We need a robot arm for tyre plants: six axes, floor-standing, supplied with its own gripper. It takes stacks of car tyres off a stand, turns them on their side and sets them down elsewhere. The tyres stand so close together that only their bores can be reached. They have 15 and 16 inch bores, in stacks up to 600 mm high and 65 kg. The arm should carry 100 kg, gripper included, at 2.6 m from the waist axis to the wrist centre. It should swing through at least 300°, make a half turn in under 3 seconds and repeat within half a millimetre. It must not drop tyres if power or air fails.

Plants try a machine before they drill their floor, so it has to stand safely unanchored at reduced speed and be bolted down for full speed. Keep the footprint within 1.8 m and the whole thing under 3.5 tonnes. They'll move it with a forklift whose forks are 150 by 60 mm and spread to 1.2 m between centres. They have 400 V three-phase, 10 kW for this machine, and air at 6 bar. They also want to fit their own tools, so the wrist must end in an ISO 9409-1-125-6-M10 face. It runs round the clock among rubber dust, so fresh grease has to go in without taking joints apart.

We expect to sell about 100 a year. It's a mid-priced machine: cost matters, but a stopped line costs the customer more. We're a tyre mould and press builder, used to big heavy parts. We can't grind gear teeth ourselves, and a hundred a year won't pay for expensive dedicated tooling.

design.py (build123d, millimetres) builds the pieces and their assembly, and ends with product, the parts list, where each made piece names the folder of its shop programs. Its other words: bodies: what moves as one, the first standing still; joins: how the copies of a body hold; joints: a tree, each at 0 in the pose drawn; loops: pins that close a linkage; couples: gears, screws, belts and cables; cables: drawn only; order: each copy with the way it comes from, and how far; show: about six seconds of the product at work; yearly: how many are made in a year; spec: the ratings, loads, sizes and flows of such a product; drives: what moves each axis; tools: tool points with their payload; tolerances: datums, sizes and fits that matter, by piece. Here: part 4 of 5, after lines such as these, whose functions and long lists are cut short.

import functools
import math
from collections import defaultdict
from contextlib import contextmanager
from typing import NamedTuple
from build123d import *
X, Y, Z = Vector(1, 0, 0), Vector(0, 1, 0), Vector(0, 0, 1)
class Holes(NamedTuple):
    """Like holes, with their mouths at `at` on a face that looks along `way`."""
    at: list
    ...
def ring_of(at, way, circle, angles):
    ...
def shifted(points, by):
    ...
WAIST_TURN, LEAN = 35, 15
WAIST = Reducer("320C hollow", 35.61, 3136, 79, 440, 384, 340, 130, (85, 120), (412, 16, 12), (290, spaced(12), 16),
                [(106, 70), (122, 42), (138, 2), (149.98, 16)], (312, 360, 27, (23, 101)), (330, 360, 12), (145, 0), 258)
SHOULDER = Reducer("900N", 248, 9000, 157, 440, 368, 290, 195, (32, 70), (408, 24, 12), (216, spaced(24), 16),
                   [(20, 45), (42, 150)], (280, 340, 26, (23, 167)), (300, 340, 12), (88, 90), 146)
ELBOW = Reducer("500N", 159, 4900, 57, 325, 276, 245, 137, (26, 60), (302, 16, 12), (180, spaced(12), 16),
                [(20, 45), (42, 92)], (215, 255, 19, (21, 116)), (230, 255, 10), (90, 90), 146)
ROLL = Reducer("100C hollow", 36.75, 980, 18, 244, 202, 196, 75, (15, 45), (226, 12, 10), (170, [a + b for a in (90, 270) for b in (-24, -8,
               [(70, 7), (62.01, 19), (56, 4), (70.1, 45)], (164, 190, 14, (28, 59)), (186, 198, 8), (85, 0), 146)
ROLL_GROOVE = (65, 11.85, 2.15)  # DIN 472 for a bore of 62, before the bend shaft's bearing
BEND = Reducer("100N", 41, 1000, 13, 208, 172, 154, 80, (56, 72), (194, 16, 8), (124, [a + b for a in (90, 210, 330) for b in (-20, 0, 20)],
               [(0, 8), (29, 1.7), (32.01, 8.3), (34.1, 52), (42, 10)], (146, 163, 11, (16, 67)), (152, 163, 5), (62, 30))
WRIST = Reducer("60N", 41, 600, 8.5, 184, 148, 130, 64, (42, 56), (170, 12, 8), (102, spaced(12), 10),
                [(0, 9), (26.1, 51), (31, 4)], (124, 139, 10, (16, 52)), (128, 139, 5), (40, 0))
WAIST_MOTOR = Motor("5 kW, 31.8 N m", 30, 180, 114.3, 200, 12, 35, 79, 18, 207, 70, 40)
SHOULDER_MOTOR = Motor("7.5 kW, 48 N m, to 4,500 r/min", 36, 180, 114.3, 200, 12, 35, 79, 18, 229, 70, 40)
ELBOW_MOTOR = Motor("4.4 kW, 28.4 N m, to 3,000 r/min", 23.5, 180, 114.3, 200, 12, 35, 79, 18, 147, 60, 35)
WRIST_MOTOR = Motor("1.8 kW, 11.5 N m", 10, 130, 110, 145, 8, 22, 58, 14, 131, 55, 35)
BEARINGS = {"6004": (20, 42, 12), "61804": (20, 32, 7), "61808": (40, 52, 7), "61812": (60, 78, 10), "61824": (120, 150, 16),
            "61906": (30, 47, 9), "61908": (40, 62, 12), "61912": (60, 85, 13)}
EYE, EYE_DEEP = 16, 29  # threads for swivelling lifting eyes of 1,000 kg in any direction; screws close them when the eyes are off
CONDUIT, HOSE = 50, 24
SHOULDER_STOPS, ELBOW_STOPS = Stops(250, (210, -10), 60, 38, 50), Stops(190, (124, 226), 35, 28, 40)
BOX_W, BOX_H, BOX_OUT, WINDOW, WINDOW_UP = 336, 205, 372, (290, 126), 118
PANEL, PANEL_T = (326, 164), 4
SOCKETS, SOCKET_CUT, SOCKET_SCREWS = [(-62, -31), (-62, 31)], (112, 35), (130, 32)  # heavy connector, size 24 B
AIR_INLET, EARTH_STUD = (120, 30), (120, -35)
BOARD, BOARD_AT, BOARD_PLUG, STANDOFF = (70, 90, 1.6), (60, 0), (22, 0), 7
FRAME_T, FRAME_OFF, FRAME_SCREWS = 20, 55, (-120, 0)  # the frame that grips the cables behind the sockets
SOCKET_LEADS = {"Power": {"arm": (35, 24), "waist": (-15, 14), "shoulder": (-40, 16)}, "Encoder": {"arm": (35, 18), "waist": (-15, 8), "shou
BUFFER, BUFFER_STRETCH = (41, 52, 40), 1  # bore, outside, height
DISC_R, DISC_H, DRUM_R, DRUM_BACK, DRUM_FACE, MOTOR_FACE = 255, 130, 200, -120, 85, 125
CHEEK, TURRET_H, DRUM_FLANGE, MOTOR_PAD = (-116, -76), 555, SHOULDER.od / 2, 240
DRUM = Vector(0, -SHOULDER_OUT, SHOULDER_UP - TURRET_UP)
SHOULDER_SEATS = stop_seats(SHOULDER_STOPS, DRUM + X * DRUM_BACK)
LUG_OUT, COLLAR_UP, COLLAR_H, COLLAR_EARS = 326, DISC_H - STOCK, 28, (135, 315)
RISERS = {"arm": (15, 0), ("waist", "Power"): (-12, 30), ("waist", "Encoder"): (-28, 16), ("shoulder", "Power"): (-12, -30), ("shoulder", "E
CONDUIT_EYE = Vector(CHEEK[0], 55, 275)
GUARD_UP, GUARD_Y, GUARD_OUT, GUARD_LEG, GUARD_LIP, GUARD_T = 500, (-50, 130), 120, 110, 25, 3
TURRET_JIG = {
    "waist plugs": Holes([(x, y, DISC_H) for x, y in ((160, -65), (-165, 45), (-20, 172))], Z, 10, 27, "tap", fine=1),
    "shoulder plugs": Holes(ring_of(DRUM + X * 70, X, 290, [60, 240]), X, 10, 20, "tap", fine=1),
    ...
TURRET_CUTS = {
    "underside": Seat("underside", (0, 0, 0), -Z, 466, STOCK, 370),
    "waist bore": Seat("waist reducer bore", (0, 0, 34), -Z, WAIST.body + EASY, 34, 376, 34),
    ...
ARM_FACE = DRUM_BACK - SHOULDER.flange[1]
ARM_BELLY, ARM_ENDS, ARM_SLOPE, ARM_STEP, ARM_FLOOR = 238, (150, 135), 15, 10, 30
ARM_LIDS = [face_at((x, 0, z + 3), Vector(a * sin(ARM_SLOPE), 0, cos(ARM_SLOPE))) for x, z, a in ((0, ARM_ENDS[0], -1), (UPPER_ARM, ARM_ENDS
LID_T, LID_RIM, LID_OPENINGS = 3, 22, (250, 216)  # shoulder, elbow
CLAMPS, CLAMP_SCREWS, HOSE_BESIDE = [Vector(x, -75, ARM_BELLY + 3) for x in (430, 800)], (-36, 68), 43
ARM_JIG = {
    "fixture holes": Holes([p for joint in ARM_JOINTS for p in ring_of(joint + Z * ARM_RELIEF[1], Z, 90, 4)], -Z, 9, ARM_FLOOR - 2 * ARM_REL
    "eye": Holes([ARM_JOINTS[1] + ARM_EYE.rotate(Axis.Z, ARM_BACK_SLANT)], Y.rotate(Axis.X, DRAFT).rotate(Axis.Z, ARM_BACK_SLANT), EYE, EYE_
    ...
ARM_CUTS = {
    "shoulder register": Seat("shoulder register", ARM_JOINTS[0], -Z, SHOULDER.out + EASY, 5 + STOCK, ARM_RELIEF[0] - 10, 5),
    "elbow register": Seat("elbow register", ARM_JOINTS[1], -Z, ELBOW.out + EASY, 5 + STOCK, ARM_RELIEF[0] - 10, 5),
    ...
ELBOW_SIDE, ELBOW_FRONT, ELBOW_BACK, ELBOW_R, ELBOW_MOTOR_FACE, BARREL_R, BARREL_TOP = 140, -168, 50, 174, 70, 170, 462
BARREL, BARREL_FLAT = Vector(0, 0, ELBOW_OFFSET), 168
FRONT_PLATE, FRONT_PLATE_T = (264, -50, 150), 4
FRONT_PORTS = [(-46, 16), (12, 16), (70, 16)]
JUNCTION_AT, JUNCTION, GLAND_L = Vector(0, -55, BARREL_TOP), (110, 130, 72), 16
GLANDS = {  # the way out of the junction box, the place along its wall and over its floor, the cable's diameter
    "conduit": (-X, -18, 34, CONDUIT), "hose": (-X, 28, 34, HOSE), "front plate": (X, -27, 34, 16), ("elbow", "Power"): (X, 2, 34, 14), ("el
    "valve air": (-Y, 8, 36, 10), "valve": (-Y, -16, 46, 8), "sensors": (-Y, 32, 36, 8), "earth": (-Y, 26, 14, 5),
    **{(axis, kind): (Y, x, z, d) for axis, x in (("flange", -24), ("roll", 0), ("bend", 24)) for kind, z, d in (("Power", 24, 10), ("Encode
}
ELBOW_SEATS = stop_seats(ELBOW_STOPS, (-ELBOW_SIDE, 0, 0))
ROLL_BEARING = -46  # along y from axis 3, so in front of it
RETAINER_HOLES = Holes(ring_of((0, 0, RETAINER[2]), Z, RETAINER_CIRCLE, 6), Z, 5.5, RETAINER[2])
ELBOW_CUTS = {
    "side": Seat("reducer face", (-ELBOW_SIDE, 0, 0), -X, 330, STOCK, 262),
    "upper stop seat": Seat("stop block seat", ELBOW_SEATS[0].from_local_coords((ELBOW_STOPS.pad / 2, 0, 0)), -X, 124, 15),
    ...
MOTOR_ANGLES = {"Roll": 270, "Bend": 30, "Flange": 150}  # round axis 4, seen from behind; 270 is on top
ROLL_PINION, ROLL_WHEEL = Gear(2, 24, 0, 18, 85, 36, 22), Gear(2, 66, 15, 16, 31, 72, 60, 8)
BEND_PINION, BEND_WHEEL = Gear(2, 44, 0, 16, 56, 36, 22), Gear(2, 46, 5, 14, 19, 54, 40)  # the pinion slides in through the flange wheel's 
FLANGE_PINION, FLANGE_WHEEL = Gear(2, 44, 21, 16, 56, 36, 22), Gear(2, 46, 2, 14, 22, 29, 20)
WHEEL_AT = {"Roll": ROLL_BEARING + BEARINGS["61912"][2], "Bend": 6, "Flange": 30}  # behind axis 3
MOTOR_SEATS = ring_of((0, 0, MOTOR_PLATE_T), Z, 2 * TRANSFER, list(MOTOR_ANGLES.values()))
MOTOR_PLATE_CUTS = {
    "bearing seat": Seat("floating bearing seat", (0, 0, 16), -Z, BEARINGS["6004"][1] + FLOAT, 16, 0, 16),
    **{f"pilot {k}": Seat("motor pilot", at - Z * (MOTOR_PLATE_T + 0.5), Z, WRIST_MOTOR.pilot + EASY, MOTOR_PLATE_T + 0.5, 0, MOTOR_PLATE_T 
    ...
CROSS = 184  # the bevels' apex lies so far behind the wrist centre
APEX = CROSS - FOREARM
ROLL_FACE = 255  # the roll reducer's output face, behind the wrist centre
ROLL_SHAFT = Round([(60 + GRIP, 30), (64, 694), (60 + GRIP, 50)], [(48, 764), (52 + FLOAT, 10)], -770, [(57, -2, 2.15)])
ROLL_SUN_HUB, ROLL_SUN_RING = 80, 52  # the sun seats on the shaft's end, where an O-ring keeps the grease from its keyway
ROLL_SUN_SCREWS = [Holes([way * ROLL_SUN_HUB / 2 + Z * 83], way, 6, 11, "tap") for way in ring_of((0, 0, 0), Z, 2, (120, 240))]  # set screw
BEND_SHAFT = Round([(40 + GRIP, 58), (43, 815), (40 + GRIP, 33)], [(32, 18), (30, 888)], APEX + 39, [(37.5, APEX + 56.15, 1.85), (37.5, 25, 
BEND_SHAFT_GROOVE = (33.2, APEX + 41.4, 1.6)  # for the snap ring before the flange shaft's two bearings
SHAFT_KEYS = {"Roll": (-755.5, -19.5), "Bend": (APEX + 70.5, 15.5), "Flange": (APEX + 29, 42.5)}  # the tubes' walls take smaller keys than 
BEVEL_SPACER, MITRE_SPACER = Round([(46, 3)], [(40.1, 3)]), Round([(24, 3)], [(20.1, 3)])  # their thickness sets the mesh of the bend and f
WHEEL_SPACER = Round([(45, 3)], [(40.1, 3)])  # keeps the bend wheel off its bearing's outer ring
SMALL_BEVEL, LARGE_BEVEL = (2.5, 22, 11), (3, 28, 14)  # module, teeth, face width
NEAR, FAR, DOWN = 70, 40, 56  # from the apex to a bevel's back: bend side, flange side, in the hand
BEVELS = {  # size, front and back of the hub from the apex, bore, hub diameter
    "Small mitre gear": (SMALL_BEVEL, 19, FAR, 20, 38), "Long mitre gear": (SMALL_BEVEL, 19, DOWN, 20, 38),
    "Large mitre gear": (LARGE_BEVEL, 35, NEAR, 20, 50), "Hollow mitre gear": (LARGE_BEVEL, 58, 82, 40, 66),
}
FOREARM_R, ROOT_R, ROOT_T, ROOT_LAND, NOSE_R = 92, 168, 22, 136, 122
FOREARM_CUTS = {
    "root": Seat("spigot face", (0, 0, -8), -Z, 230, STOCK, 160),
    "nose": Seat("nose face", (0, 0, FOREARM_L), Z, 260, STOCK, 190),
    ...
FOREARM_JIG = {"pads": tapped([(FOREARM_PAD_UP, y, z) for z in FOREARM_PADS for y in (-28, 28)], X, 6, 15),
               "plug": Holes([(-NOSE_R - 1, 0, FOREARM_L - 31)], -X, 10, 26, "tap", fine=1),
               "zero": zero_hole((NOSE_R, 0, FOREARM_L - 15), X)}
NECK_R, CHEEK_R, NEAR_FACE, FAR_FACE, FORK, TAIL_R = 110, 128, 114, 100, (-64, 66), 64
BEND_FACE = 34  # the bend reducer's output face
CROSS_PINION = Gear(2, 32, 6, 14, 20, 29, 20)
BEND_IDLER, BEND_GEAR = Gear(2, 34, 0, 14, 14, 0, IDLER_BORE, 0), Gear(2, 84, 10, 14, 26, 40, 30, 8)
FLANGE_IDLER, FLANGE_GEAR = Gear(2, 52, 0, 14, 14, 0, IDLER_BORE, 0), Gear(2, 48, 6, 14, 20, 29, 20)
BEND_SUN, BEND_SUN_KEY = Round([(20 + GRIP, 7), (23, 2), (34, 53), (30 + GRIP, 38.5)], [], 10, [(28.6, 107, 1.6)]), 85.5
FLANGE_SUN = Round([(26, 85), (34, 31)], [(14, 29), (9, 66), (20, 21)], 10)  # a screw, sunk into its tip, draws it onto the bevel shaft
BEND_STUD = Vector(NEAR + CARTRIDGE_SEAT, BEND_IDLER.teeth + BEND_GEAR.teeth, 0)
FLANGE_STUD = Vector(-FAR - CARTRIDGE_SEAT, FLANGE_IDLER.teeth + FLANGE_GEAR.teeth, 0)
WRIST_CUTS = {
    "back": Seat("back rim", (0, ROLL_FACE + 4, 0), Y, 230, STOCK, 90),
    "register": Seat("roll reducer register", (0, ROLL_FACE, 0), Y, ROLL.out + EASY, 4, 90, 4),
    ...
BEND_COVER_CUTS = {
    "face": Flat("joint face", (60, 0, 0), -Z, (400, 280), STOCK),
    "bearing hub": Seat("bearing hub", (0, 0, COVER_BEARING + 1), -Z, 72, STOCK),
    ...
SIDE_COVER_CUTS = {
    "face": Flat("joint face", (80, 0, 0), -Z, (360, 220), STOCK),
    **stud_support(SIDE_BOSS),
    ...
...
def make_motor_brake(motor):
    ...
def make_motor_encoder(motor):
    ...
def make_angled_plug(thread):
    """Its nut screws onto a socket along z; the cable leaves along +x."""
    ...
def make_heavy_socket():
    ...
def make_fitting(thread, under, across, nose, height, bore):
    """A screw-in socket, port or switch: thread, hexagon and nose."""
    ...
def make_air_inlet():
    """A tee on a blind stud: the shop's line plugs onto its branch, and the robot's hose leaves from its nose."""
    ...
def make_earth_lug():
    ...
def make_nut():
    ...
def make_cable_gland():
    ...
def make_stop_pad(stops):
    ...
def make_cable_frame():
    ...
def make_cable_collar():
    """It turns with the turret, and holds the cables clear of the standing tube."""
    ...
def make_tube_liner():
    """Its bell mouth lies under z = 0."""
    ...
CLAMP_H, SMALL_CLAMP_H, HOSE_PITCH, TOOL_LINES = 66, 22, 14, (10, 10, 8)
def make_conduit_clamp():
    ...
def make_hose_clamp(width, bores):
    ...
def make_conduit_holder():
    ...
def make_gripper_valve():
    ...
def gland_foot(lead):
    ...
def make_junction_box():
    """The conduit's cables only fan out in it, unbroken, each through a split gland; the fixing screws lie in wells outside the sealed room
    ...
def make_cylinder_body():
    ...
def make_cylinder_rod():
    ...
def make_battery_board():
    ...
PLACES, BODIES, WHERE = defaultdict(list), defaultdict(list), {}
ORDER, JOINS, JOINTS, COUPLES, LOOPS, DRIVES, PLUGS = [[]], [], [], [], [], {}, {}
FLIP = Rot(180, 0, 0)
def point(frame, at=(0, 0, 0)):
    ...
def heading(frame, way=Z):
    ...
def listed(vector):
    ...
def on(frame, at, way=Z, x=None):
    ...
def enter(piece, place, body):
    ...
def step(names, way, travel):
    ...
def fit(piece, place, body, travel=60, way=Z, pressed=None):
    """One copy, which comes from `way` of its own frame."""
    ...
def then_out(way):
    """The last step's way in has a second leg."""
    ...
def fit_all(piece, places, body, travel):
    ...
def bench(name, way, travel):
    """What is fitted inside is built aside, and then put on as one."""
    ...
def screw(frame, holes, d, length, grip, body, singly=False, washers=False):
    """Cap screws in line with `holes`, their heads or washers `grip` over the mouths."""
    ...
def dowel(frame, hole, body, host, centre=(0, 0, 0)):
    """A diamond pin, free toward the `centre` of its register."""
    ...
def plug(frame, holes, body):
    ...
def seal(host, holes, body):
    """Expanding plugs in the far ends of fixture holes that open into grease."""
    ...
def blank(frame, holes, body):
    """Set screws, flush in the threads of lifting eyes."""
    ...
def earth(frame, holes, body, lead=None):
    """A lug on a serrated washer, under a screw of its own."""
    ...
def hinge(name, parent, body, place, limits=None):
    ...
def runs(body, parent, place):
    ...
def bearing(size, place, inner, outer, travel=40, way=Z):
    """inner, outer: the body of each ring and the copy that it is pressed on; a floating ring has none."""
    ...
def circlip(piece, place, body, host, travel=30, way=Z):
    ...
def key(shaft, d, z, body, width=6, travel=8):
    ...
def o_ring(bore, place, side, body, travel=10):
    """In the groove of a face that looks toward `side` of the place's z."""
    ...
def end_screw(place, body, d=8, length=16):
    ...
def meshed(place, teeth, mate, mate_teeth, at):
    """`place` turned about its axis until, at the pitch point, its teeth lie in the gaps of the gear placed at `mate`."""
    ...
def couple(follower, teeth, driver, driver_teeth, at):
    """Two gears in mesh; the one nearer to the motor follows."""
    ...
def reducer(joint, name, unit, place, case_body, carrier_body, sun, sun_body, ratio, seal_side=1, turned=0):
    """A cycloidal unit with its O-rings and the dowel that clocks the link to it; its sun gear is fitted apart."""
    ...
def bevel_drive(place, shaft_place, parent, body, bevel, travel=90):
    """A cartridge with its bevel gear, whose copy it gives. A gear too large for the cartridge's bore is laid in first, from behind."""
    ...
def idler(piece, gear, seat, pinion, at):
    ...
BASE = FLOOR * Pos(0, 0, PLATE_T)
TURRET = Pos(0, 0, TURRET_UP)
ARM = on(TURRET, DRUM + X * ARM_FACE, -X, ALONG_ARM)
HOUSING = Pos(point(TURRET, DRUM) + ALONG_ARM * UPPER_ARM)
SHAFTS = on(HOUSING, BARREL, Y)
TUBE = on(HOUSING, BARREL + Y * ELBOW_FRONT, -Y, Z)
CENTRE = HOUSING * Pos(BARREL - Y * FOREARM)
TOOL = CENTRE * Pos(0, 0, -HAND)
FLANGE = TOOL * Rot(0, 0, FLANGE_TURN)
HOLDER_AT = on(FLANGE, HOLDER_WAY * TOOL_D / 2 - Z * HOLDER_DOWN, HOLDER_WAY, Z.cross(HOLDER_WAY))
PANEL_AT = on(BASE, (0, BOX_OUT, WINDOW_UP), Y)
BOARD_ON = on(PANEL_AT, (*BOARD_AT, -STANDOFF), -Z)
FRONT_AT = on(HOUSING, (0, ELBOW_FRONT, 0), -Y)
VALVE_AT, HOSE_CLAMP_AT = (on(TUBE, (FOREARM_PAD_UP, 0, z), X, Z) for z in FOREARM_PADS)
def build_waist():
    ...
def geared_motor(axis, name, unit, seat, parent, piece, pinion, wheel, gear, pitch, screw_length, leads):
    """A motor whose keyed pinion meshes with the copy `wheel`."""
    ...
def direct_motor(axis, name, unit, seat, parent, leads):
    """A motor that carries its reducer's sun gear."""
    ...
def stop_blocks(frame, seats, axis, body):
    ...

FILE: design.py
def build_shoulder():
    place = on(TURRET, DRUM + X * ARM_FACE, X)
    with bench("shoulder reducer", -X, 120):
        reducer("shoulder", "Shoulder", SHOULDER, place, "turret", "upper arm", "Shoulder reducer sun", "shoulder rotor", SHOULDER.ratio, turned=LEAN)
    screw(TURRET, TURRET_CUTS["shoulder"], 12, 60, SHOULDER.flange[1] - SHOULDER.flange[0], "turret")
    hinge("shoulder", "turret", "upper arm", place * Pos(0, 0, SHOULDER.length / 2), [-60 - LEAN, 80 - LEAN])
    direct_motor("shoulder", "Shoulder", SHOULDER_MOTOR, on(TURRET, DRUM + X * MOTOR_FACE, X), "turret", (-Z, Y))
    plug(TURRET, TURRET_JIG["waist plugs"], "turret")
    plug(TURRET, TURRET_JIG["shoulder plugs"], "turret")
    plug(TURRET, TURRET_JIG["level plug"], "turret")
    screw(TURRET, TURRET_JIG["cheek eye"], EYE, 30, 0, "turret")
    stop_blocks(TURRET, SHOULDER_SEATS, "shoulder", "turret")
    fit("Conduit holder", on(TURRET, CONDUIT_EYE, -X), "turret")
    screw(TURRET, TURRET_CUTS["conduit holder"], 6, 16, 6, "turret")
    fit("Harness guard", TURRET * Pos(CHEEK[1], 0, GUARD_UP), "turret", 150)
    screw(TURRET, TURRET_JIG["guard"], 8, 16, GUARD_T, "turret")
    with bench("upper arm", heading(ARM), 100):
        seal(fit("Upper arm", ARM, "upper arm"), ARM_JIG["fixture holes"], "upper arm")
        plug(ARM, ARM_CUTS["drains"], "upper arm")
    screw(ARM, ARM_CUTS["shoulder bolts"], 16, 55, 0, "upper arm")
    blank(ARM, ARM_JIG["eye"], "upper arm")
    fit_all("Conduit clamp", [ARM * Pos(at) for at in CLAMPS], "upper arm", 20)
    screw(ARM, ARM_JIG["clamps"], 8, 70, CLAMP_H - 8, "upper arm")


def build_elbow():
    place = on(HOUSING, (ARM_FACE - ARM_STEP, 0, 0), X)
    hinge("elbow", "upper arm", "forearm", place * Pos(0, 0, ELBOW.length / 2), [-135, 65])
    with bench("elbow", X, 100):
        fit("Elbow housing", HOUSING, "forearm")
        with bench("elbow reducer", -X, 100):
            reducer("elbow", "Elbow", ELBOW, place, "forearm", "upper arm", "Elbow reducer sun", "elbow rotor", -ELBOW.ratio, turned=LEAN)
        screw(HOUSING, ELBOW_CUTS["reducer"], 12, 55, ELBOW.flange[1] - ELBOW.flange[0], "forearm")
        stop_blocks(HOUSING, ELBOW_SEATS, "elbow", "forearm")
        plug(HOUSING, ELBOW_CUTS["inlet"], "forearm")
    screw(ARM, ARM_CUTS["elbow bolts"], 16, 55, 0, "upper arm")
    for lid, piece, holes in zip(ARM_LIDS, ("Shoulder lid", "Arm lid"), ("shoulder lid", "elbow lid")):
        fit(piece, ARM * lid.location, "upper arm")
        screw(ARM, ARM_JIG[holes], 6, 12, LID_T, "upper arm")
    direct_motor("elbow", "Elbow", ELBOW_MOTOR, on(HOUSING, (ELBOW_MOTOR_FACE, 0, 0), X), "forearm", (Y, Y))
    with bench("front plate", -Y, 40):
        fit("Front plate", FRONT_AT, "forearm")
        for piece, at in zip(("Tool socket", "Air port", "Air port"), FRONT_PORTS):
            fit(piece, FRONT_AT * Pos(*at, FRONT_PLATE_T), "forearm", 20)
    screw(HOUSING, ELBOW_CUTS["front plate"], 6, 12, FRONT_PLATE_T, "forearm")
    fit("Cable gland", on(HOUSING, ELBOW_CUTS["gland"].at[0], X), "forearm", 20)
    fit("Junction box", HOUSING * Pos(JUNCTION_AT), "forearm")
    screw(HOUSING, ELBOW_CUTS["junction"], 6, 20, 9, "forearm")
    earth(HOUSING, ELBOW_CUTS["earth"], "forearm")


def build_forearm():
    dowel(HOUSING, ELBOW_CUTS["forearm pin"], "forearm", "Elbow housing-1", BARREL + Y * ELBOW_FRONT)
    fit("Forearm", TUBE, "forearm")
    screw(HOUSING, ELBOW_CUTS["forearm"], 12, 50, ROOT_T, "forearm", washers=True)
    fit("Lip seal 80", on(TUBE, FOREARM_CUTS["seal seat"].at), "forearm", 70, pressed="Forearm-1")
    plug(TUBE, FOREARM_JIG["plug"], "forearm")
    for piece, place, grip, length in (("Gripper valve", VALVE_AT, 8, 20), ("Hose clamp", HOSE_CLAMP_AT, SMALL_CLAMP_H, 35)):
        fit(piece, place, "forearm")
        screw(place, Holes([(0, y, 0) for y in HOSE_CLAMP_SCREWS], Z, 6, 0), 6, length, grip, "forearm")
    place = on(CENTRE, (0, ROLL_FACE, 0), Y)
    hinge("roll", "forearm", "wrist", place * Pos(0, 0, ROLL.length / 2), [-350, 350])
    for axis in WHEEL_AT:
        runs(f"{axis.lower()} shaft", "wrist" if axis == "Bend" else "forearm", SHAFTS * Pos(0, 0, WHEEL_AT[axis]))
    bearing("61912", SHAFTS * Pos(0, 0, ROLL_BEARING), ("roll shaft", "Roll shaft-1"), ("forearm", "Elbow housing-1"), 100)
    screw(WHERE[fit("Bearing retainer", SHAFTS * Pos(0, 0, WHEEL_AT["Roll"]), "forearm", 100)], RETAINER_HOLES, 5, 12, 0, "forearm")
    with bench("roll shaft", -Y, 800):
        fit("Roll shaft", SHAFTS, "roll shaft")
        key("Roll shaft-1", ROLL_WHEEL.bore, SHAFT_KEYS["Roll"][0], "roll shaft", ROLL_WHEEL.key)
        with bench("roll sun", -Y, 40):
            JOINS.append([fit("Roll reducer sun", place, "roll shaft"), "Roll shaft-1", "press"])
            o_ring(ROLL_SUN_RING, SHAFTS * Pos(0, 0, ROLL_SHAFT.start), 1, "roll shaft", 40)
        set_screws(place, ROLL_SUN_SCREWS, "roll shaft")
    with bench("roll reducer", -Y, 100):
        reducer("roll", "Roll", ROLL, place, "forearm", "wrist", "Roll reducer sun", "roll shaft", ROLL.ratio)
    screw(TUBE, FOREARM_CUTS["reducer"], 10, 50, ROLL.flange[1] - ROLL.flange[0], "forearm")
    key("Roll shaft-1", ROLL_WHEEL.bore, SHAFT_KEYS["Roll"][1], "roll shaft", ROLL_WHEEL.key)
    fit("Roll wheel", SHAFTS * Pos(0, 0, WHEEL_AT["Roll"]), "roll shaft", 90, pressed="Roll shaft-1")
    circlip("Shaft circlip 60", SHAFTS * Pos(0, 0, ROLL_SHAFT.grooves[0][1]), "roll shaft", "Roll shaft-1", 60)
    with bench("bend shaft", -Y, 900):
        fit("Bend shaft", SHAFTS, "bend shaft")
        back = APEX + BEVELS["Hollow mitre gear"][2]
        bearing("61908", SHAFTS * Pos(0, 0, back + BEVEL_SPACER.end), ("bend shaft", "Bend shaft-1"), ("wrist", None), 65, -Z)
        fit("Bevel spacer", SHAFTS * Pos(0, 0, back), "bend shaft", 50, -Z)
        key("Bend shaft-1", BEND_WHEEL.bore, SHAFT_KEYS["Bend"][0], "bend shaft")
    circlip("Bore circlip 62", place * Pos(0, 0, ROLL_GROOVE[1] + 0.15), "wrist", "Roll reducer carrier-1", 60, -Z)
    fit("Hollow mitre gear", SHAFTS * Pos(0, 0, APEX), "bend shaft", 50, -Z, "Bend shaft-1")
    circlip("Shaft circlip 40", SHAFTS * Pos(0, 0, BEND_SHAFT.grooves[0][1] + 0.1), "bend shaft", "Bend shaft-1", way=-Z)
    spacer = SHAFTS * Pos(0, 0, WHEEL_AT["Bend"] - WHEEL_SPACER.end)
    bearing("61808", spacer * Pos(0, 0, -BEARINGS["61808"][2]), ("bend shaft", "Bend shaft-1"), ("roll shaft", None), 60)
    fit("Wheel spacer", spacer, "bend shaft")
    key("Bend shaft-1", BEND_WHEEL.bore, SHAFT_KEYS["Bend"][1], "bend shaft")
    fit("Bend wheel", SHAFTS * Pos(0, 0, WHEEL_AT["Bend"]), "bend shaft", pressed="Bend shaft-1")
    circlip("Shaft circlip 40", SHAFTS * Pos(0, 0, BEND_SHAFT.grooves[1][1]), "bend shaft", "Bend shaft-1")
    with bench("flange shaft", Y, 980):
        fit("Flange shaft", SHAFTS, "flange shaft")
        key("Flange shaft-1", FLANGE_WHEEL.bore, SHAFT_KEYS["Flange"][1], "flange shaft")
        fit("Flange wheel", SHAFTS * Pos(0, 0, WHEEL_AT["Flange"]), "flange shaft", pressed="Flange shaft-1")
        bearing("6004", SHAFTS * Pos(0, 0, WHEEL_AT["Flange"] + FLANGE_WHEEL.length), ("flange shaft", "Flange shaft-1"), ("forearm", None))
    for k in (1, 0):
        bearing("61804", SHAFTS * Pos(0, 0, APEX + FAR + MITRE_SPACER.end + k * BEARINGS["61804"][2]), ("flange shaft", "Flange shaft-1"), ("bend shaft", "Bend shaft-1"), 45, -Z)
    circlip("Bore snap ring 32", SHAFTS * Pos(0, 0, BEND_SHAFT_GROOVE[1] + 0.1), "bend shaft", "Bend shaft-1", way=-Z)
    fit("Mitre spacer", SHAFTS * Pos(0, 0, APEX + FAR), "flange shaft", 30, -Z)
    key("Flange shaft-1", FLANGE_WHEEL.bore, SHAFT_KEYS["Flange"][0], "flange shaft")
    fit("Small mitre gear", SHAFTS * Pos(0, 0, APEX), "flange shaft", 30, -Z, "Flange shaft-1")
    end_screw(SHAFTS * Pos(0, 0, APEX + BEVELS["Small mitre gear"][1]) * FLIP, "flange shaft")
    for piece, at in zip(("Dowel 8x22", "Diamond pin 8x22"), ELBOW_CUTS["plate pins"].at):
        fit(piece, on(HOUSING, at - Y * 13, Y), "forearm", 20, pressed="Elbow housing-1")
    plate = SHAFTS * Pos(0, 0, ELBOW_BACK)
    fit("Motor plate", plate, "forearm", 30)
    screw(plate, MOTOR_PLATE_CUTS["screws"], 8, 30, 0, "forearm")
    plug(plate, MOTOR_PLATE_CUTS["plugs"], "forearm")
    for axis, at, pinion, wheel, length in zip(MOTOR_ANGLES, MOTOR_SEATS, (ROLL_PINION, BEND_PINION, FLANGE_PINION), (ROLL_WHEEL, BEND_WHEEL, FLANGE_WHEEL), (50, 25, 25)):
        sockets = {"Roll": -Y, "Bend": X, "Flange": -Y}[axis]
        pitch = point(plate, at * wheel.teeth / (wheel.teeth + pinion.teeth))
        geared_motor(axis.lower(), "Wrist", WRIST_MOTOR, on(plate, at, Z, sockets), "forearm", f"{axis} pinion", pinion, f"{axis} wheel-1", wheel, pitch, length, (-Z, Z))


def build_wrist():
    apex = Vector(0, CROSS, 0)
    small, large = (module * teeth / 2 for module, teeth, _ in (SMALL_BEVEL, LARGE_BEVEL))
    sides = (("bend", X, NEAR, "Large mitre gear", "Hollow mitre gear-1", LARGE_BEVEL[1], large), ("flange", -X, FAR, "Small mitre gear", "Small mitre gear-1", SMALL_BEVEL[1], small))
    idlers = {}
    with bench("wrist", -Y, 130):
        fit("Wrist housing", CENTRE, "wrist")
        for (axis, way, back, bevel, mate, teeth, radius), stud, gear in zip(sides, (BEND_STUD, FLANGE_STUD), (BEND_IDLER, FLANGE_IDLER)):
            place, pitch, body = on(CENTRE, apex + way * back, way), point(CENTRE, apex + (way + Y) * radius), f"{axis} cross shaft"
            turned = meshed(place, teeth, WHERE[mate], teeth, pitch)
            mitre = bevel_drive(place, turned, "wrist", body, bevel)
            couple(mate, teeth, mitre, teeth, pitch)
            pinion = fit("Cross pinion", turned * Pos(0, 0, FAR), body, 30, pressed=f"Bevel shaft-{len(PLACES['Bevel shaft'])}")
            end_screw(turned * Pos(0, 0, FAR + CROSS_PINION.length), body)
            pitch = point(CENTRE, (stud.X, CROSS - CROSS_PINION.teeth, 0))
            idlers[axis] = meshed(on(CENTRE, stud, way), gear.teeth, turned, CROSS_PINION.teeth, pitch), pinion, pitch
    screw(CENTRE, WRIST_CUTS["bolts"]._replace(way=-Y), 10, 45, WRIST_CUTS["bolts"].depth, "wrist", washers=True)

    trunnion, down = on(CENTRE, -X * FAR, -X), on(CENTRE, -Z * DOWN, -Z)
    spur_pitch, bevel_pitch = point(CENTRE, (FLANGE_STUD.X, FLANGE_GEAR.teeth, 0)), point(CENTRE, (-small, 0, -small))
    across = meshed(trunnion, FLANGE_GEAR.teeth, idlers["flange"][0], FLANGE_IDLER.teeth, spur_pitch)
    with bench("hand", -Z, 220):
        fit("Hand", CENTRE, "hand")
        plug(CENTRE, HAND_CUTS["plug"], "hand")
        plug(CENTRE, HAND_JIG["outlet"], "hand")
        lower = bevel_drive(down, meshed(down, SMALL_BEVEL[1], across, SMALL_BEVEL[1], bevel_pitch), "hand", "hand shaft", "Long mitre gear", 160)
        sun = fit("Flange reducer sun", WHERE[lower] * Pos(0, 0, FLANGE_FACE) * FLIP, "hand shaft", 80, -Z, "Bevel shaft-3")
        screw(WHERE[sun], Holes([Z * (FLANGE_SUN.start + FLANGE_SUN.inside[0][1])], -Z, 8, 0), 8, 80, 0, "hand shaft")
        bearing("61812", on(CENTRE, HAND_CUTS["bearing seat"].at, -X), ("wrist", "Cartridge-4"), ("hand", "Hand-1"))
        fit("Lip seal 60", on(CENTRE, (HAND_SIDES[0] + 1, 0, 0), X), "hand", 20, -Z, "Hand-1")
    upper = bevel_drive(trunnion, across, "wrist", "trunnion shaft", "Small mitre gear")
    wheel = idler("Flange idler", FLANGE_IDLER, *idlers["flange"])
    couple(wheel, FLANGE_IDLER.teeth, fit("Flange gear", across * Pos(0, 0, FAR), "trunnion shaft", 30, pressed="Bevel shaft-4"), FLANGE_GEAR.teeth, spur_pitch)
    end_screw(across * Pos(0, 0, FAR + FLANGE_GEAR.length), "trunnion shaft")
    couple(upper, SMALL_BEVEL[1], lower, SMALL_BEVEL[1], bevel_pitch)

    place, pitch = on(CENTRE, X * BEND_FACE, X), point(CENTRE, (BEND_STUD.X, BEND_GEAR.teeth, 0))
    turned = meshed(place, BEND_GEAR.teeth, idlers["bend"][0], BEND_IDLER.teeth, pitch)
    hinge("bend", "wrist", "hand", place, [-210, 30])
    runs("bend sun", "wrist", place * Pos(0, 0, BEND.length / 2))
    with bench("bend reducer", X, 100):
        reducer("bend", "Bend", BEND, place, "wrist", "hand", "Bend reducer sun", "bend sun", BEND.ratio, -1)
    screw(CENTRE, WRIST_CUTS["reducer"], 8, 35, BEND.flange[1] - BEND.flange[0], "wrist")
    screw(CENTRE, HAND_CUTS["carrier"], 12, 90, BEND.length - 14, "hand")
    wheel, gear_at = idler("Bend idler", BEND_IDLER, *idlers["bend"]), turned * Pos(0, 0, BEND_STUD.X - BEND_FACE)
    with bench("bend sun", X, 80):  # gear and 61906 are pressed on with the sun's bare end on the anvil; it goes in after the carrier's screws, which the gear covers
        sun = fit("Bend reducer sun", turned, "bend sun")
        key(sun, BEND_GEAR.bore, BEND_SUN_KEY, "bend sun", BEND_GEAR.key)
        couple(wheel, BEND_IDLER.teeth, fit("Bend gear", gear_at, "bend sun", 45, pressed=sun), BEND_GEAR.teeth, pitch)
        bearing("61906", gear_at * Pos(0, 0, BEND_GEAR.length), ("bend sun", sun), ("wrist", "Bend cover-1"))
        circlip("Shaft circlip 30", turned * Pos(0, 0, BEND_SUN.grooves[0][1]), "bend sun", sun)
        bearing("61804", turned * Pos(0, 0, BEND_SUN.start), ("bend sun", sun), ("hand", None), 10, -Z)
    for holes, stud in ((WRIST_CUTS["cover pins"], BEND_STUD), (WRIST_CUTS["side pins"], FLANGE_STUD)):
        for at in map(Vector, holes.at):
            fit("Diamond pin 8x22", on(CENTRE, at - holes.way * 12, holes.way, (0, at.Y - stud.Y, at.Z)), "wrist", 20, pressed="Wrist housing-1")
    for piece, way, face, cuts, length in (("Bend cover", X, NEAR_FACE, BEND_COVER_CUTS, 40), ("Side cover", -X, FAR_FACE, SIDE_COVER_CUTS, 20)):
        cover = on(CENTRE, way * face, way)
        fit(piece, cover, "wrist", 50)
        screw(cover, cuts["screws"], 6, length, 0, "wrist")
        plug(cover, cuts["plug"], "wrist")

    place = CENTRE * Pos(0, 0, -FLANGE_FACE)
    hinge("flange", "hand", "tool", place * Pos(0, 0, WRIST.length / 2) * FLIP, [FLANGE_TURN - 360, FLANGE_TURN + 360])
    with bench("flange reducer", -Z, 90):
        reducer("flange", "Wrist", WRIST, place, "hand", "tool", "Flange reducer sun", "hand shaft", WRIST.ratio, turned=FLANGE_TURN)
    screw(CENTRE, HAND_CUTS["reducer"], 8, 30, WRIST.flange[1] - WRIST.flange[0], "hand")
    fit("Tool flange", FLANGE, "tool", 20, -Z)
    screw(FLANGE, TOOL_FLANGE_CUTS[1], 10, 30, 0, "tool")


def set_screws(frame, patterns, body="tool"):
    for holes in patterns:
        wall = holes.depth - 1
        fit(f"Set screw M6x{wall - wall % 2:g}", on(frame, holes.at[0] - holes.way * (wall % 2), holes.way), body, 15)


def pivot(frame, x, body, link, out=None):
    place = on(frame, (x, -LINK_W / 2, 0), Y)
    pin = fit("Pivot pin", place, body, LINK_W + 4, -Z, link)
    if out:
        then_out(out)
    circlip("Pin clip", place * Pos(0, 0, LINK_W + PIN_PLAY), body, pin, 12, X)


def bushed(copy, patterns, body):
    for holes in patterns:
        for at in holes.at:
            fit("Pivot bush", on(WHERE[copy], Vector(at) - holes.way * LUG, holes.way), body, LUG + 2, pressed=copy)
    return copy

def build_core():
    head, cylinder = TOOL * Pos(0, 0, -ADAPTER_H - HEAD_T) * Rot(0, 0, EAR_ANGLE), FLANGE * Pos(0, 0, CYLINDER_UP)
    rods = ring_of((0, 0, 0), Z, ROD_CIRCLE, ROD_ANGLES)
    JOINTS.append({"name": "grip", "type": "slide", "on": "tool", "moves": "slider", "at": listed(point(cylinder)), "axis": [0, 0, -1], "range": [0, STROKE]})

    def hub(piece, z, body, travel):
        with bench(f"{piece.lower()} {len(PLACES[piece]) + 1}", -Z, travel):
            copy = bushed(fit(piece, TOOL * Pos(0, 0, z), body), HUB_PIVOTS, body)
            for at in rods if body == "slider" else ():
                fit("Guide bush", TOOL * Pos(at + Z * (z - HUB_T / 2)), body, 25, pressed=copy)
        return WHERE[copy]

    fit("Head plate", head, "tool")
    for socket in HEAD_SOCKETS:
        fit("Guide rod", head * Pos(socket.at - Z * GUIDE_ROD_L), "tool", ROD_SOCKET + 10, -Z, "Head plate-1")
    screw(head, HEAD_CUTS["rods"], 10, 30, 0, "tool", washers=True)
    with bench("cylinder", Z, 100):  # a spanner holds the piston rod while the push rod is screwed on
        step([enter("Air cylinder body", cylinder, "tool"), enter("Air cylinder rod", cylinder, "slider")], Z, 20)
        fit("Stud M10x30", TOOL * Pos(0, 0, 14 - ADAPTER_H), "slider", 40, -Z)
        fit("Push rod", TOOL * Pos(0, 0, -ADAPTER_H - PUSH_ROD_L), "slider", 30, -Z)
    screw(head, HEAD_CUTS["cylinder"]._replace(way=-Z), 8, 80, HEAD_H, "tool")
    slot = on(cylinder, (SLOT_FLOOR, 0, 42), -X, Z)
    fit("Piston sensor", slot, "tool", 95, X)
    fit("Set screw M3x5", slot * Pos(0, 0, PISTON_SENSOR[0]), "tool", 10)
    for sensor in SENSORS:
        fit("Sensor wedge", head * sensor.location, "tool", 10)
        fit("Tyre sensor", head * sensor.offset(WEDGE[2]).location, "tool", 70)
    fit("Adapter", FLANGE, "tool", 130)
    screw(FLANGE, ADAPTER_JIG["head plate"], 6, 25, HEAD_T, "tool")
    dowel(FLANGE, ADAPTER_CUTS[1], "tool", "Adapter-1")
    for piece, z in zip(("Push-in fitting", "Check valve"), CYLINDER_PORTS):
        port = on(cylinder, (CYLINDER[0] / 2, 0, z), X)
        fit("Port extension", port, "tool", 50)
        fit(piece, port * Pos(0, 0, PORT_EXTENSION), "tool", 15)
    fit("Hose holder", HOLDER_AT, "tool", 10)
    screw(FLANGE, ADAPTER_JIG["hose holder"], 6, 35, SMALL_CLAMP_H, "tool")
    box = WHERE[fit("Sensor distributor", on(FLANGE, DISTRIBUTOR_WAY * TOOL_D / 2 - Z * DISTRIBUTOR_DOWN, DISTRIBUTOR_WAY, Z), "tool", 10)]
    screw(FLANGE, ADAPTER_JIG["distributor"], 4, 25, DISTRIBUTOR[2], "tool")
    for lead, (x, d, way) in DISTRIBUTOR_PORTS.items():
        place = WHERE[fit("Socket cap" if lead == "spare" else f"Sensor plug M{d}", on(box, (x, 0, DISTRIBUTOR[2]), Z, way), "tool", 15)]
        PLUGS["gripper", lead] = ("tool", place * Pos(PLUG_REACH, 0, PLUG_UP))
    fit("Stud M10x50", TOOL * Pos(0, 0, SLIDING_HUBS[0] + 25), "slider", 30, -Z)
    hub("Sliding hub", SLIDING_HUBS[0], "slider", 640)
    fit("Tie rod", TOOL * Pos(0, 0, SLIDING_HUBS[1] + HUB_T / 2), "slider", 30, -Z)
    set_screws(hub("Middle hub", FIXED_HUBS[0], "tool", 500), MIDDLE_HUB_SCREWS)
    top, lip = TOOL * Pos(0, 0, FIXED_HUBS[0] - HUB_T / 2), TUBE_COLLAR.outside[0][1]
    set_screws(WHERE[fit("Tube collar", top * FLIP, "tool", 480)], COLLAR_SCREWS)
    fit("Guard tube", top * Pos(0, 0, -lip) * FLIP, "tool", 470)
    set_screws(WHERE[fit("Tube collar", top * Pos(0, 0, -2 * lip - GUARD_TUBE[2]), "tool", 200, -Z)], COLLAR_SCREWS)
    screw(hub("Sliding hub", SLIDING_HUBS[1], "slider", 160), SLIDING_HUB_CUTS[1]._replace(way=-Z), 10, 40, HUB_T, "slider", washers=True)
    screw(hub("End hub", FIXED_HUBS[1], "tool", 20), END_HUB_CUTS[0]._replace(way=-Z), 10, 40, HUB_T, "tool", washers=True)


def build_slat(k, side):
    slat, links = f"slat {k}", []
    for level, fixed, sliding in zip(("upper", "lower"), FIXED_HUBS, SLIDING_HUBS):
        long_body, short_body = f"{level} long link {k}", f"{level} short link {k}"
        long, short = side * Pos(PIVOT_R, 0, sliding) * Rot(0, 90 - LINK_ANGLE, 0), side * Pos(PIVOT_R, 0, fixed) * Rot(0, LINK_ANGLE - 90, 0)
        with bench(short_body, heading(side, X), 40):
            link = bushed(fit("Short link", short, short_body), SHORT_LINK_CUTS[1:2], short_body)
        pivot(short, 0, short_body, link)
        link, = step([enter("Long link", long, long_body)], heading(side, X), 60)
        pivot(long, 0, long_body, link, heading(side, X * SLAT_R))
        pivot(long, LINK / 2, long_body, link)
        hinge(long_body, "slider", long_body, on(long, (0, 0, 0), Y))
        hinge(short_body, "tool", short_body, on(short, (0, 0, 0), Y))
        LOOPS.append({"between": [short_body, long_body], "at": listed(point(long, X * LINK / 2)), "axis": listed(heading(long, Y))})
        links.append((long, LINK, long_body, link))
    with bench(slat, heading(side, X), 40):
        foot = WHERE[bushed(fit("Slat", side * Pos(SLAT_R, 0, 0), slat), SLAT_JIG[:1], slat)]
        fit("Toe", foot * Pos(0, 0, SLAT_ENDS[0] - TOE[1]), slat, 10, -Z)
        screw(foot, SLAT_JIG[1], 5, 20, TOE[1], slat)
    for link in links:
        pivot(*link)
    hinge(slat, links[0][2], slat, on(links[0][0], X * LINK, Y))
    LOOPS.append({"between": [slat, links[1][2]], "at": listed(point(links[1][0], X * LINK)), "axis": listed(heading(side, Y))})


def build_gripper():
    with bench("gripper", -Z, 40):
        build_core()
        for k, angle in enumerate(SLAT_ANGLES, 1):
            build_slat(k, TOOL * Rot(0, 0, angle))
    for at in TOOL_FLANGE_CUTS[2].at:
        screw(FLANGE, TOOL_FLANGE_CUTS[2]._replace(at=[at]), 10, 150, ADAPTER_H + HEAD_T, "tool", washers=True)
        then_out(heading(FLANGE * Rot(0, 0, 22), at.normalized()) * SLAT_R)  # between a sensor and the next slat


for build in (build_waist, build_shoulder, build_elbow, build_forearm, build_wrist, build_gripper):
    build()


# ---- Cables
def way_through(body, frame, *points):
    """Points of a cable in a frame; a point may bring its direction: (point, direction)."""
    return [(body, point(frame, p[0]), heading(frame, p[1])) if len(tuple(p)) == 2 else (body, point(frame, p), None) for p in points]


def into_plug(axis, kind):
    return way_through(*PLUGS[axis, kind], ((0, 0, 0), -X))


def cable(d, *ways, finish="black rubber"):
    points = [p for way in ways for p in way]
    legs = [(b[1] - a[1]).normalized() for a, b in zip(points, points[1:])]
    return {"d": d, "finish": finish, "through": [[body, listed(at), listed((a + b if way is None else way).normalized())] for (body, at, way), a, b in zip(points, legs[:1] + legs, legs + legs[-1:])]}


def out_of_box(lead):
    way = GLANDS[lead][0]
    return way_through("forearm", HOUSING, (JUNCTION_AT + gland_foot(lead) + way * GLAND_L, way))


def into_box(lead):
    return [(body, at, -way) for body, at, way in out_of_box(lead)]


def harness():
    base, turret, elbow, valve, tool = (functools.partial(way_through, *link) for link in (("base", BASE), ("turret", TURRET), ("forearm", HOUSING), ("forearm", VALVE_AT), ("tool", FLANGE)))
    sockets = {kind: Vector(x, BOX_OUT - 10, WINDOW_UP - y) for kind, (x, y) in zip(SOCKET_LEADS, SOCKETS)}
    mouth = Vector(-20, 165, 100)

    def clamped(y):
        return way_through("upper arm", ARM, *((at + Vector(0, y, CLAMP_H / 2), X) for at in CLAMPS))

    def from_socket(kind, lead):
        at = sockets[kind] + X * SOCKET_LEADS[kind][lead][0]
        return base((at, -Y), ((at.X, BOX_OUT - FRAME_OFF - FRAME_T, at.Z), -Y))

    def rising(lead, foot):
        return turret(((*RISERS[lead], foot), Z), ((*RISERS[lead], COLLAR_UP + COLLAR_H), Z))

    def from_box(lead, *ways, **look):
        return cable(GLANDS[lead][3], out_of_box(lead), *ways, **look)

    def on_tool(copy, at, way):
        return way_through("tool", WHERE[copy], (at, way))

    cables = [cable(SOCKET_LEADS[kind]["arm"][1], from_socket(kind, "arm"), base((mouth + Z * z, -Y))) for kind, z in (("Power", 11), ("Encoder", -12))]
    cables += [
        cable(CONDUIT, base((mouth, -Y)), rising("arm", -160), turret((CONDUIT_EYE + X * 16, -X), (CONDUIT_EYE - X * 16, -X), (-300, -15, 225), (-420, -220, 120), (-460, -400, 115), (-464, -520, 260)),
              way_through("upper arm", ARM, (230, -135, 274)), clamped(0), elbow((-464, -95, -60), (-464, -112, 130), (-440, -85, 330), (-290, -77, 475)), into_box("conduit")),
        cable(HOSE, way_through("base", PANEL_AT, ((*AIR_INLET, PANEL_T + 36), Z)),
              way_through("base", Pos(), (-380, 570, 200), (-850, 680, 170), (-1350, 530, 130), (-1500, 270, 60), (-1292, -144, 13), (-744, -600, 13), (-390, -800, 30), (-210, -830, 130), (-310, -750, 290), (-470, -730, 480), (-560, -650, 600)),
              way_through("upper arm", ARM, (90, -140, 350), (260, -62, 285)), clamped(HOSE_BESIDE), elbow((-466, -52, -60), (-466, -68, 130), (-442, -40, 330), (-290, -30, 475)), into_box("hose")),
        cable(6, way_through("base", WHERE["Earth lug-1"], ((23, 0, 3.5), X)), base((85, 195, 195), (130, 160, 100), (130, 195, 50), (85, 215, 110), (40, 290, 165), (8, 335, 158), (sockets["Power"] + Vector(52, 0, 7), Y)), finish="green plastic"),
        cable(6, way_through("base", WHERE["Earth lug-2"], ((23, 0, 3.5), X)), base((120, 335, 112), (95, 325, 168), (25, 328, 170), (sockets["Power"] + X * 52, Y)), finish="green plastic"),
        cable(5, way_through("forearm", WHERE["Earth lug-3"], ((23, 0, 3.5), X)), into_box("earth"), finish="green plastic"),
        cable(4, way_through("base", BOARD_ON, ((*BOARD_PLUG, 9), Z)), base((40, 325, 95), (sockets["Encoder"] + X * 52, Y))),
        from_box("front plate", elbow((170, -60, 455), (245, -60, 300), (255, -100, 130), ((ELBOW_SIDE + 26, -132, 45), -X), ((118, -132, 45), -X))),
        from_box(("elbow", "Power"), elbow((160, -20, 470), (235, 60, 320), (265, 118, 150)), into_plug("elbow", "Power")),
        from_box(("elbow", "Encoder"), elbow((170, 10, 485), (280, 70, 320), (312, 83, 150)), into_plug("elbow", "Encoder")),
    ]
    cables += [cable(5, elbow(((118, -132, 39 + 6 * k), -X), (x + 22, -122, z + 14), ((x, ELBOW_FRONT + 6, z), -Y))) for k, (x, z) in enumerate(FRONT_PORTS[::-1])]
    for axis, kind, over in (
        ("waist", "Power", [(-25, 60, 230), (-45, 150, 340), (30, 280, 385)]),
        ("waist", "Encoder", [(-45, -8, 230), (-35, 0, 360), (-20, 130, 440), (50, 235, 445)]),
        ("shoulder", "Power", [(15, -42, 250), (150, -55, 330), (275, -185, 305)]),
        ("shoulder", "Encoder", [(-20, -40, 280), (110, -70, 420), (350, -200, 430), (447, -244, 395)]),
    ):
        along, d = SOCKET_LEADS[kind][axis]
        cables.append(cable(d, from_socket(kind, axis), base((sockets[kind].X + along + 10, 150, sockets[kind].Z)), rising((axis, kind), -165), turret(*over), into_plug(axis, kind)))
    for axis, kind, over in (
        ("roll", "Power", []), ("roll", "Encoder", [(-30, 200, 510), (-25, 370, 510), (-8, 395, 480)]),
        ("bend", "Power", [(90, 100, 470), (160, 130, 330)]), ("bend", "Encoder", [(70, 170, 490), (140, 340, 400), (146, 395, 290)]),
        ("flange", "Power", [(-70, 105, 470), (-85, 150, 380)]), ("flange", "Encoder", [(-60, 170, 495), (-85, 350, 440), (-80, 395, 375)]),
    ):
        cables.append(from_box((axis, kind), elbow(*over), into_plug(axis, kind)))
    cables += [from_box("valve air", elbow((10, -205, 486)), valve(((-45, -12, 26), X))), from_box("valve", valve(((-35, 5, 60), X)))]
    starts = (valve(((45, -HOSE_PITCH, 24), X)), valve(((45, 0, 24), X)), out_of_box("sensors") + valve(((-45, 26, 26), X), ((45, 26, 26), X)))
    ends = (on_tool("Push-in fitting-1", (-BRANCH_L, 0, BRANCH_UP), X), on_tool("Check valve-1", (-BRANCH_L, 0, BRANCH_UP), X), tool((84, -5, -46), (68, 58, -34)) + into_plug("gripper", "trunk"))
    # The three lines keep 600 of slack in a loop beside the valve, which they draw through the clamp as the wrist turns; the holder on the gripper takes their pull.
    # From clamp to holder they hang free; their middle points ride with wrist and hand
    for k, (d, start, end) in enumerate(zip(TOOL_LINES, starts, ends), -1):
        loop = shifted([(105, -25, 42), (85, -85, 20), (10, -135, -40), (-50, -145, -100), (20, -135, -150), (140, -130, -130), (165, -125, -50), (165, -80, 25), (200, -12, 35)], Vector(0, 10, -6) * k)
        cables.append(cable(d, start, valve(*loop), way_through("forearm", HOSE_CLAMP_AT, *(((x, HOSE_PITCH * k, SMALL_CLAMP_H / 2), X) for x in (-12, 12))),
                            way_through("wrist", CENTRE, (-60 - 13 * k, 330, 135), (-160, 150, 70 + 13 * k), (-195, -50, -10 + 13 * k)),
                            way_through("hand", CENTRE, (-125, -125, -125 + 13 * k), (-30, -135, -215 + 13 * k)),
                            way_through("tool", HOLDER_AT, *(((x, HOSE_PITCH * k, SMALL_CLAMP_H / 2), X) for x in (-4, 4))), end))
    return cables + [
        cable(5, on_tool("Tyre sensor-1", Z * 40, Z), tool((55, 62, -57), (15, 95, -57)), into_plug("gripper", "tyre 1")),
        cable(5, on_tool("Tyre sensor-2", Z * 40, Z), tool((-82, -15, -60), (-90, 35, -70)), into_plug("gripper", "tyre 2")),
        cable(3, on_tool("Piston sensor-1", (PISTON_SENSOR[2] / 2, 0, 3), X), tool(((-50, 0, -30), -X), ((-TOOL_D / 2, 0, -30), -X), (-90, 35, -40)), into_plug("gripper", "piston")),
        cable(4, on_tool("Push-in fitting-1", Z * FITTING_H, Z), tool((140, 0, CYLINDER_UP + CYLINDER[1] / 2)), on_tool("Check valve-1", Z * FITTING_H, -Z)),
    ]


def copies(piece, shape):
    return [place * shape for place in PLACES[piece]]


if __name__ == "__main__":
    assembly = Compound(children=[
        *copies("Ballast plate", make_ballast_plate()),  # Ballast plate
        *copies("Fork pocket", make_fork_pocket()),  # Fork pocket
        *copies("Turret", make_turret()),  # Turret
        *copies("Lip seal 100", make_lip_seal(100, 120, 12)),  # Lip seal 100
        *copies("Sealing plug", make_dowel(9, 10)),  # Sealing plug
        *copies("Waist reducer case", make_reducer_case(WAIST)),  # Waist reducer case
        *copies("Waist reducer carrier", make_reducer_carrier(WAIST)),  # Waist reducer carrier
        *copies("Waist reducer main bearing", make_main_bearing(WAIST)),  # Waist reducer main bearing
        *copies("Waist reducer seal", make_lip_seal(*WAIST.seal)),  # Waist reducer seal
        *copies("Waist reducer sun", make_waist_input()),  # Waist reducer sun
        *copies("Centre gear", make_centre_gear()),  # Centre gear
        *copies("Bearing 61824 inner ring", make_inner_ring("61824")),  # Bearing 61824 inner ring
        *copies("Bearing 61824 outer ring", make_outer_ring("61824")),  # Bearing 61824 outer ring
        *copies("Base", make_base()),  # Base
        *copies("Cable tube", make_cable_tube()),  # Cable tube
        *copies("Tube liner", make_tube_liner()),  # Tube liner
        *copies("Grease plug", make_grease_plug()),  # Grease plug
        *copies("Waist motor stator", make_motor_stator(WAIST_MOTOR)),  # Waist motor stator
        *copies("Waist motor rotor", make_motor_rotor(WAIST_MOTOR)),  # Waist motor rotor
        *copies("Waist motor brake", make_motor_brake(WAIST_MOTOR)),  # Waist motor brake
        *copies("Waist motor encoder", make_motor_encoder(WAIST_MOTOR)),  # Waist motor encoder
        *copies("Waist pinion", make_waist_pinion()),  # Waist pinion
        *copies("Power plug M40", make_angled_plug(40)),  # Power plug M40
        *copies("Encoder plug M17", make_angled_plug(17)),  # Encoder plug M17
        *copies("Stop post", make_stop_post()),  # Stop post
        *copies("Stop buffer", make_ring(*BUFFER)),  # Stop buffer
        *copies("Stop block", make_stop_block()),  # Stop block
        *copies("Shoulder stop pad", make_stop_pad(SHOULDER_STOPS)),  # Shoulder stop pad
        *copies("Elbow stop pad", make_stop_pad(ELBOW_STOPS)),  # Elbow stop pad
        *copies("Connector plate", make_connector_plate()),  # Connector plate
        *copies("Power socket", make_heavy_socket()),  # Power socket
        *copies("Signal socket", make_heavy_socket()),  # Signal socket
        *copies("Air inlet", make_air_inlet()),  # Air inlet
        *copies("Lock washer", make_ring(6.4, 11, 0.7)),  # Lock washer
        *copies("Earth lug", make_earth_lug()),  # Earth lug
        *copies("Nut M6", make_nut()),  # Nut M6
        *copies("Board spacer", make_ring(3.2, 6, STANDOFF)),  # Board spacer
        *copies("Battery board", make_battery_board()),  # Battery board
        *copies("Frame spacer", make_ring(6.4, 12, FRAME_OFF)),  # Frame spacer
        *copies("Cable frame", make_cable_frame()),  # Cable frame
        *copies("Cable collar", make_cable_collar()),  # Cable collar
        *copies("Shoulder reducer case", make_reducer_case(SHOULDER)),  # Shoulder reducer case
        *copies("Shoulder reducer carrier", make_reducer_carrier(SHOULDER)),  # Shoulder reducer carrier
        *copies("Shoulder reducer main bearing", make_main_bearing(SHOULDER)),  # Shoulder reducer main bearing
        *copies("Shoulder reducer seal", make_lip_seal(*SHOULDER.seal)),  # Shoulder reducer seal
        *copies("Shoulder motor stator", make_motor_stator(SHOULDER_MOTOR)),  # Shoulder motor stator
        *copies("Shoulder motor rotor", make_motor_rotor(SHOULDER_MOTOR)),  # Shoulder motor rotor
        *copies("Shoulder motor brake", make_motor_brake(SHOULDER_MOTOR)),  # Shoulder motor brake
        *copies("Shoulder motor encoder", make_motor_encoder(SHOULDER_MOTOR)),  # Shoulder motor encoder
        *copies("Shoulder reducer sun", make_input_gear(210)),  # Shoulder reducer sun
        *copies("Conduit holder", make_conduit_holder()),  # Conduit holder
        *copies("Harness guard", make_harness_guard()),  # Harness guard
        *copies("Upper arm", make_upper_arm()),  # Upper arm
        *copies("Conduit clamp", make_conduit_clamp()),  # Conduit clamp
        *copies("Elbow housing", make_elbow_housing()),  # Elbow housing
        *copies("Elbow reducer case", make_reducer_case(ELBOW)),  # Elbow reducer case
        *copies("Elbow reducer carrier", make_reducer_carrier(ELBOW)),  # Elbow reducer carrier
        *copies("Elbow reducer main bearing", make_main_bearing(ELBOW)),  # Elbow reducer main bearing
        *copies("Elbow reducer seal", make_lip_seal(*ELBOW.seal)),  # Elbow reducer seal
        *copies("Arm lid", make_arm_lid()),  # Arm lid
        *copies("Shoulder lid", make_shoulder_lid()),  # Shoulder lid
        *copies("Elbow motor stator", make_motor_stator(ELBOW_MOTOR)),  # Elbow motor stator
        *copies("Elbow motor rotor", make_motor_rotor(ELBOW_MOTOR)),  # Elbow motor rotor
        *copies("Elbow motor brake", make_motor_brake(ELBOW_MOTOR)),  # Elbow motor brake
        *copies("Elbow motor encoder", make_motor_encoder(ELBOW_MOTOR)),  # Elbow motor encoder
        *copies("Elbow reducer sun", make_input_gear(175)),  # Elbow reducer sun
        *copies("Front plate", make_front_plate()),  # Front plate
        *copies("Tool socket", make_fitting(16, 10, 22, 19, 18, 12)),  # Tool socket
        *copies("Air port", make_fitting(16, 10, 19, 16, 18, 8)),  # Air port
        *copies("Cable gland", make_cable_gland()),  # Cable gland
        *copies("Junction box", make_junction_box()),  # Junction box
        *copies("Forearm", make_forearm()),  # Forearm
        *copies("Lip seal 80", make_lip_seal(80, 100, 10)),  # Lip seal 80
        *copies("Gripper valve", make_gripper_valve()),  # Gripper valve
        *copies("Hose clamp", make_hose_clamp(30, [d + 1 for d in TOOL_LINES])),  # Hose clamp
        *copies("Bearing 61912 inner ring", make_inner_ring("61912")),  # Bearing 61912 inner ring
        *copies("Bearing 61912 outer ring", make_outer_ring("61912")),  # Bearing 61912 outer ring
        *copies("Bearing retainer", make_bearing_retainer()),  # Bearing retainer
        *copies("Roll shaft", make_roll_shaft()),  # Roll shaft
        *copies("Roll reducer case", make_reducer_case(ROLL)),  # Roll reducer case
        *copies("Roll reducer carrier", make_reducer_carrier(ROLL)),  # Roll reducer carrier
        *copies("Roll reducer main bearing", make_main_bearing(ROLL)),  # Roll reducer main bearing
        *copies("Roll reducer seal", make_lip_seal(*ROLL.seal)),  # Roll reducer seal
        *copies("Roll reducer sun", make_roll_input()),  # Roll reducer sun
        *copies("Roll wheel", make_roll_wheel()),  # Roll wheel
        *copies("Shaft circlip 60", make_circlip(57, 68, 2)),  # Shaft circlip 60
        *copies("Bend shaft", make_bend_shaft()),  # Bend shaft
        *copies("Bearing 61908 inner ring", make_inner_ring("61908")),  # Bearing 61908 inner ring
        *copies("Bearing 61908 outer ring", make_outer_ring("61908")),  # Bearing 61908 outer ring
        *copies("Bevel spacer", make_bevel_spacer()),  # Bevel spacer
        *copies("Mitre spacer", make_mitre_spacer()),  # Mitre spacer
        *copies("Wheel spacer", make_wheel_spacer()),  # Wheel spacer
        *copies("Hollow mitre gear", make_mitre_gear(*BEVELS["Hollow mitre gear"])),  # Hollow mitre gear
        *copies("Shaft circlip 40", make_circlip(37.5, 46, 1.75)),  # Shaft circlip 40
        *copies("Bearing 61808 inner ring", make_inner_ring("61808")),  # Bearing 61808 inner ring
        *copies("Bearing 61808 outer ring", make_outer_ring("61808")),  # Bearing 61808 outer ring
        *copies("Bend wheel", make_bend_wheel()),  # Bend wheel
        *copies("Flange shaft", make_flange_shaft()),  # Flange shaft
        *copies("Flange wheel", make_flange_wheel()),  # Flange wheel
        *copies("Bearing 6004 inner ring", make_inner_ring("6004")),  # Bearing 6004 inner ring
        *copies("Bearing 6004 outer ring", make_outer_ring("6004")),  # Bearing 6004 outer ring
        *copies("Bearing 61804 inner ring", make_inner_ring("61804")),  # Bearing 61804 inner ring
        *copies("Bearing 61804 outer ring", make_outer_ring("61804")),  # Bearing 61804 outer ring
        *copies("Small mitre gear", make_mitre_gear(*BEVELS["Small mitre gear"])),  # Small mitre gear
        *copies("Motor plate", make_motor_plate()),  # Motor plate
        *copies("Wrist motor stator", make_motor_stator(WRIST_MOTOR)),  # Wrist motor stator
        *copies("Wrist motor rotor", make_motor_rotor(WRIST_MOTOR)),  # Wrist motor rotor
        *copies("Wrist motor brake", make_motor_brake(WRIST_MOTOR)),  # Wrist motor brake
        *copies("Wrist motor encoder", make_motor_encoder(WRIST_MOTOR)),  # Wrist motor encoder
        *copies("Roll pinion", make_roll_pinion()),  # Roll pinion
        *copies("Power plug M23", make_angled_plug(23)),  # Power plug M23
        *copies("Bend pinion", make_bend_pinion()),  # Bend pinion
        *copies("Flange pinion", make_flange_pinion()),  # Flange pinion
        *copies("Wrist housing", make_wrist_housing()),  # Wrist housing
        *copies("Large mitre gear", make_mitre_gear(*BEVELS["Large mitre gear"])),  # Large mitre gear
        *copies("Bevel shaft", make_bevel_shaft()),  # Bevel shaft
        *copies("Cartridge", make_cartridge()),  # Cartridge
        *copies("Cartridge spacer", make_cartridge_spacer()),  # Cartridge spacer
        *copies("Bore circlip 42", make_circlip(36.5, 44.5, 1.75)),  # Bore circlip 42
        *copies("Bore circlip 62", make_circlip(55, 65, 2)),  # Bore circlip 62
        *copies("Bore snap ring 32", make_circlip(28.6, 33.2, 1.5)),  # Bore snap ring 32
        *copies("Cross pinion", make_cross_pinion()),  # Cross pinion
        *copies("Hand", make_hand()),  # Hand
        *copies("Long mitre gear", make_mitre_gear(*BEVELS["Long mitre gear"])),  # Long mitre gear
        *copies("Bearing 61812 inner ring", make_inner_ring("61812")),  # Bearing 61812 inner ring
        *copies("Bearing 61812 outer ring", make_outer_ring("61812")),  # Bearing 61812 outer ring
        *copies("Lip seal 60", make_lip_seal(60, 78, 8)),  # Lip seal 60
        *copies("Idler stud", make_idler_stud()),  # Idler stud
        *copies("Shaft circlip 20", make_circlip(19, 23.2, 1.2, 3.6)),  # Shaft circlip 20
        *copies("Flange idler", make_flange_idler()),  # Flange idler
        *copies("Flange gear", make_flange_gear()),  # Flange gear
        *copies("Bend reducer case", make_reducer_case(BEND)),  # Bend reducer case
        *copies("Bend reducer carrier", make_reducer_carrier(BEND)),  # Bend reducer carrier
        *copies("Bend reducer main bearing", make_main_bearing(BEND)),  # Bend reducer main bearing
        *copies("Bend reducer seal", make_lip_seal(*BEND.seal)),  # Bend reducer seal
        *copies("Wrist reducer case", make_reducer_case(WRIST)),  # Wrist reducer case
        *copies("Wrist reducer carrier", make_reducer_carrier(WRIST)),  # Wrist reducer carrier
        *copies("Wrist reducer main bearing", make_main_bearing(WRIST)),  # Wrist reducer main bearing
        *copies("Wrist reducer seal", make_lip_seal(*WRIST.seal)),  # Wrist reducer seal
        *copies("Bend reducer sun", make_bend_input()),  # Bend reducer sun
        *copies("Bend idler", make_bend_idler()),  # Bend idler
        *copies("Bend gear", make_bend_gear()),  # Bend gear
        *copies("Bearing 61906 inner ring", make_inner_ring("61906")),  # Bearing 61906 inner ring
        *copies("Bearing 61906 outer ring", make_outer_ring("61906")),  # Bearing 61906 outer ring
        *copies("Shaft circlip 30", make_circlip(28.6, 35.6, 1.5)),  # Shaft circlip 30
        *copies("Bend cover", make_bend_cover()),  # Bend cover
        *copies("Side cover", make_side_cover()),  # Side cover
        *copies("Flange reducer sun", make_flange_input()),  # Flange reducer sun
        *copies("Tool flange", make_tool_flange()),  # Tool flange
        *copies("Head plate", make_head_plate()),  # Head plate
        *copies("Guide rod", make_guide_rod()),  # Guide rod
        *copies("Air cylinder body", make_cylinder_body()),  # Air cylinder body
        *copies("Air cylinder rod", make_cylinder_rod()),  # Air cylinder rod
        *copies("Push rod", make_push_rod()),  # Push rod
        *copies("Sliding hub", make_sliding_hub()),  # Sliding hub
        *copies("Guide bush", make_ring(ROD_D + 0.06, 24, HUB_T)),  # Guide bush
        *copies("Tie rod", make_tie_rod()),  # Tie rod
        *copies("Middle hub", make_middle_hub()),  # Middle hub
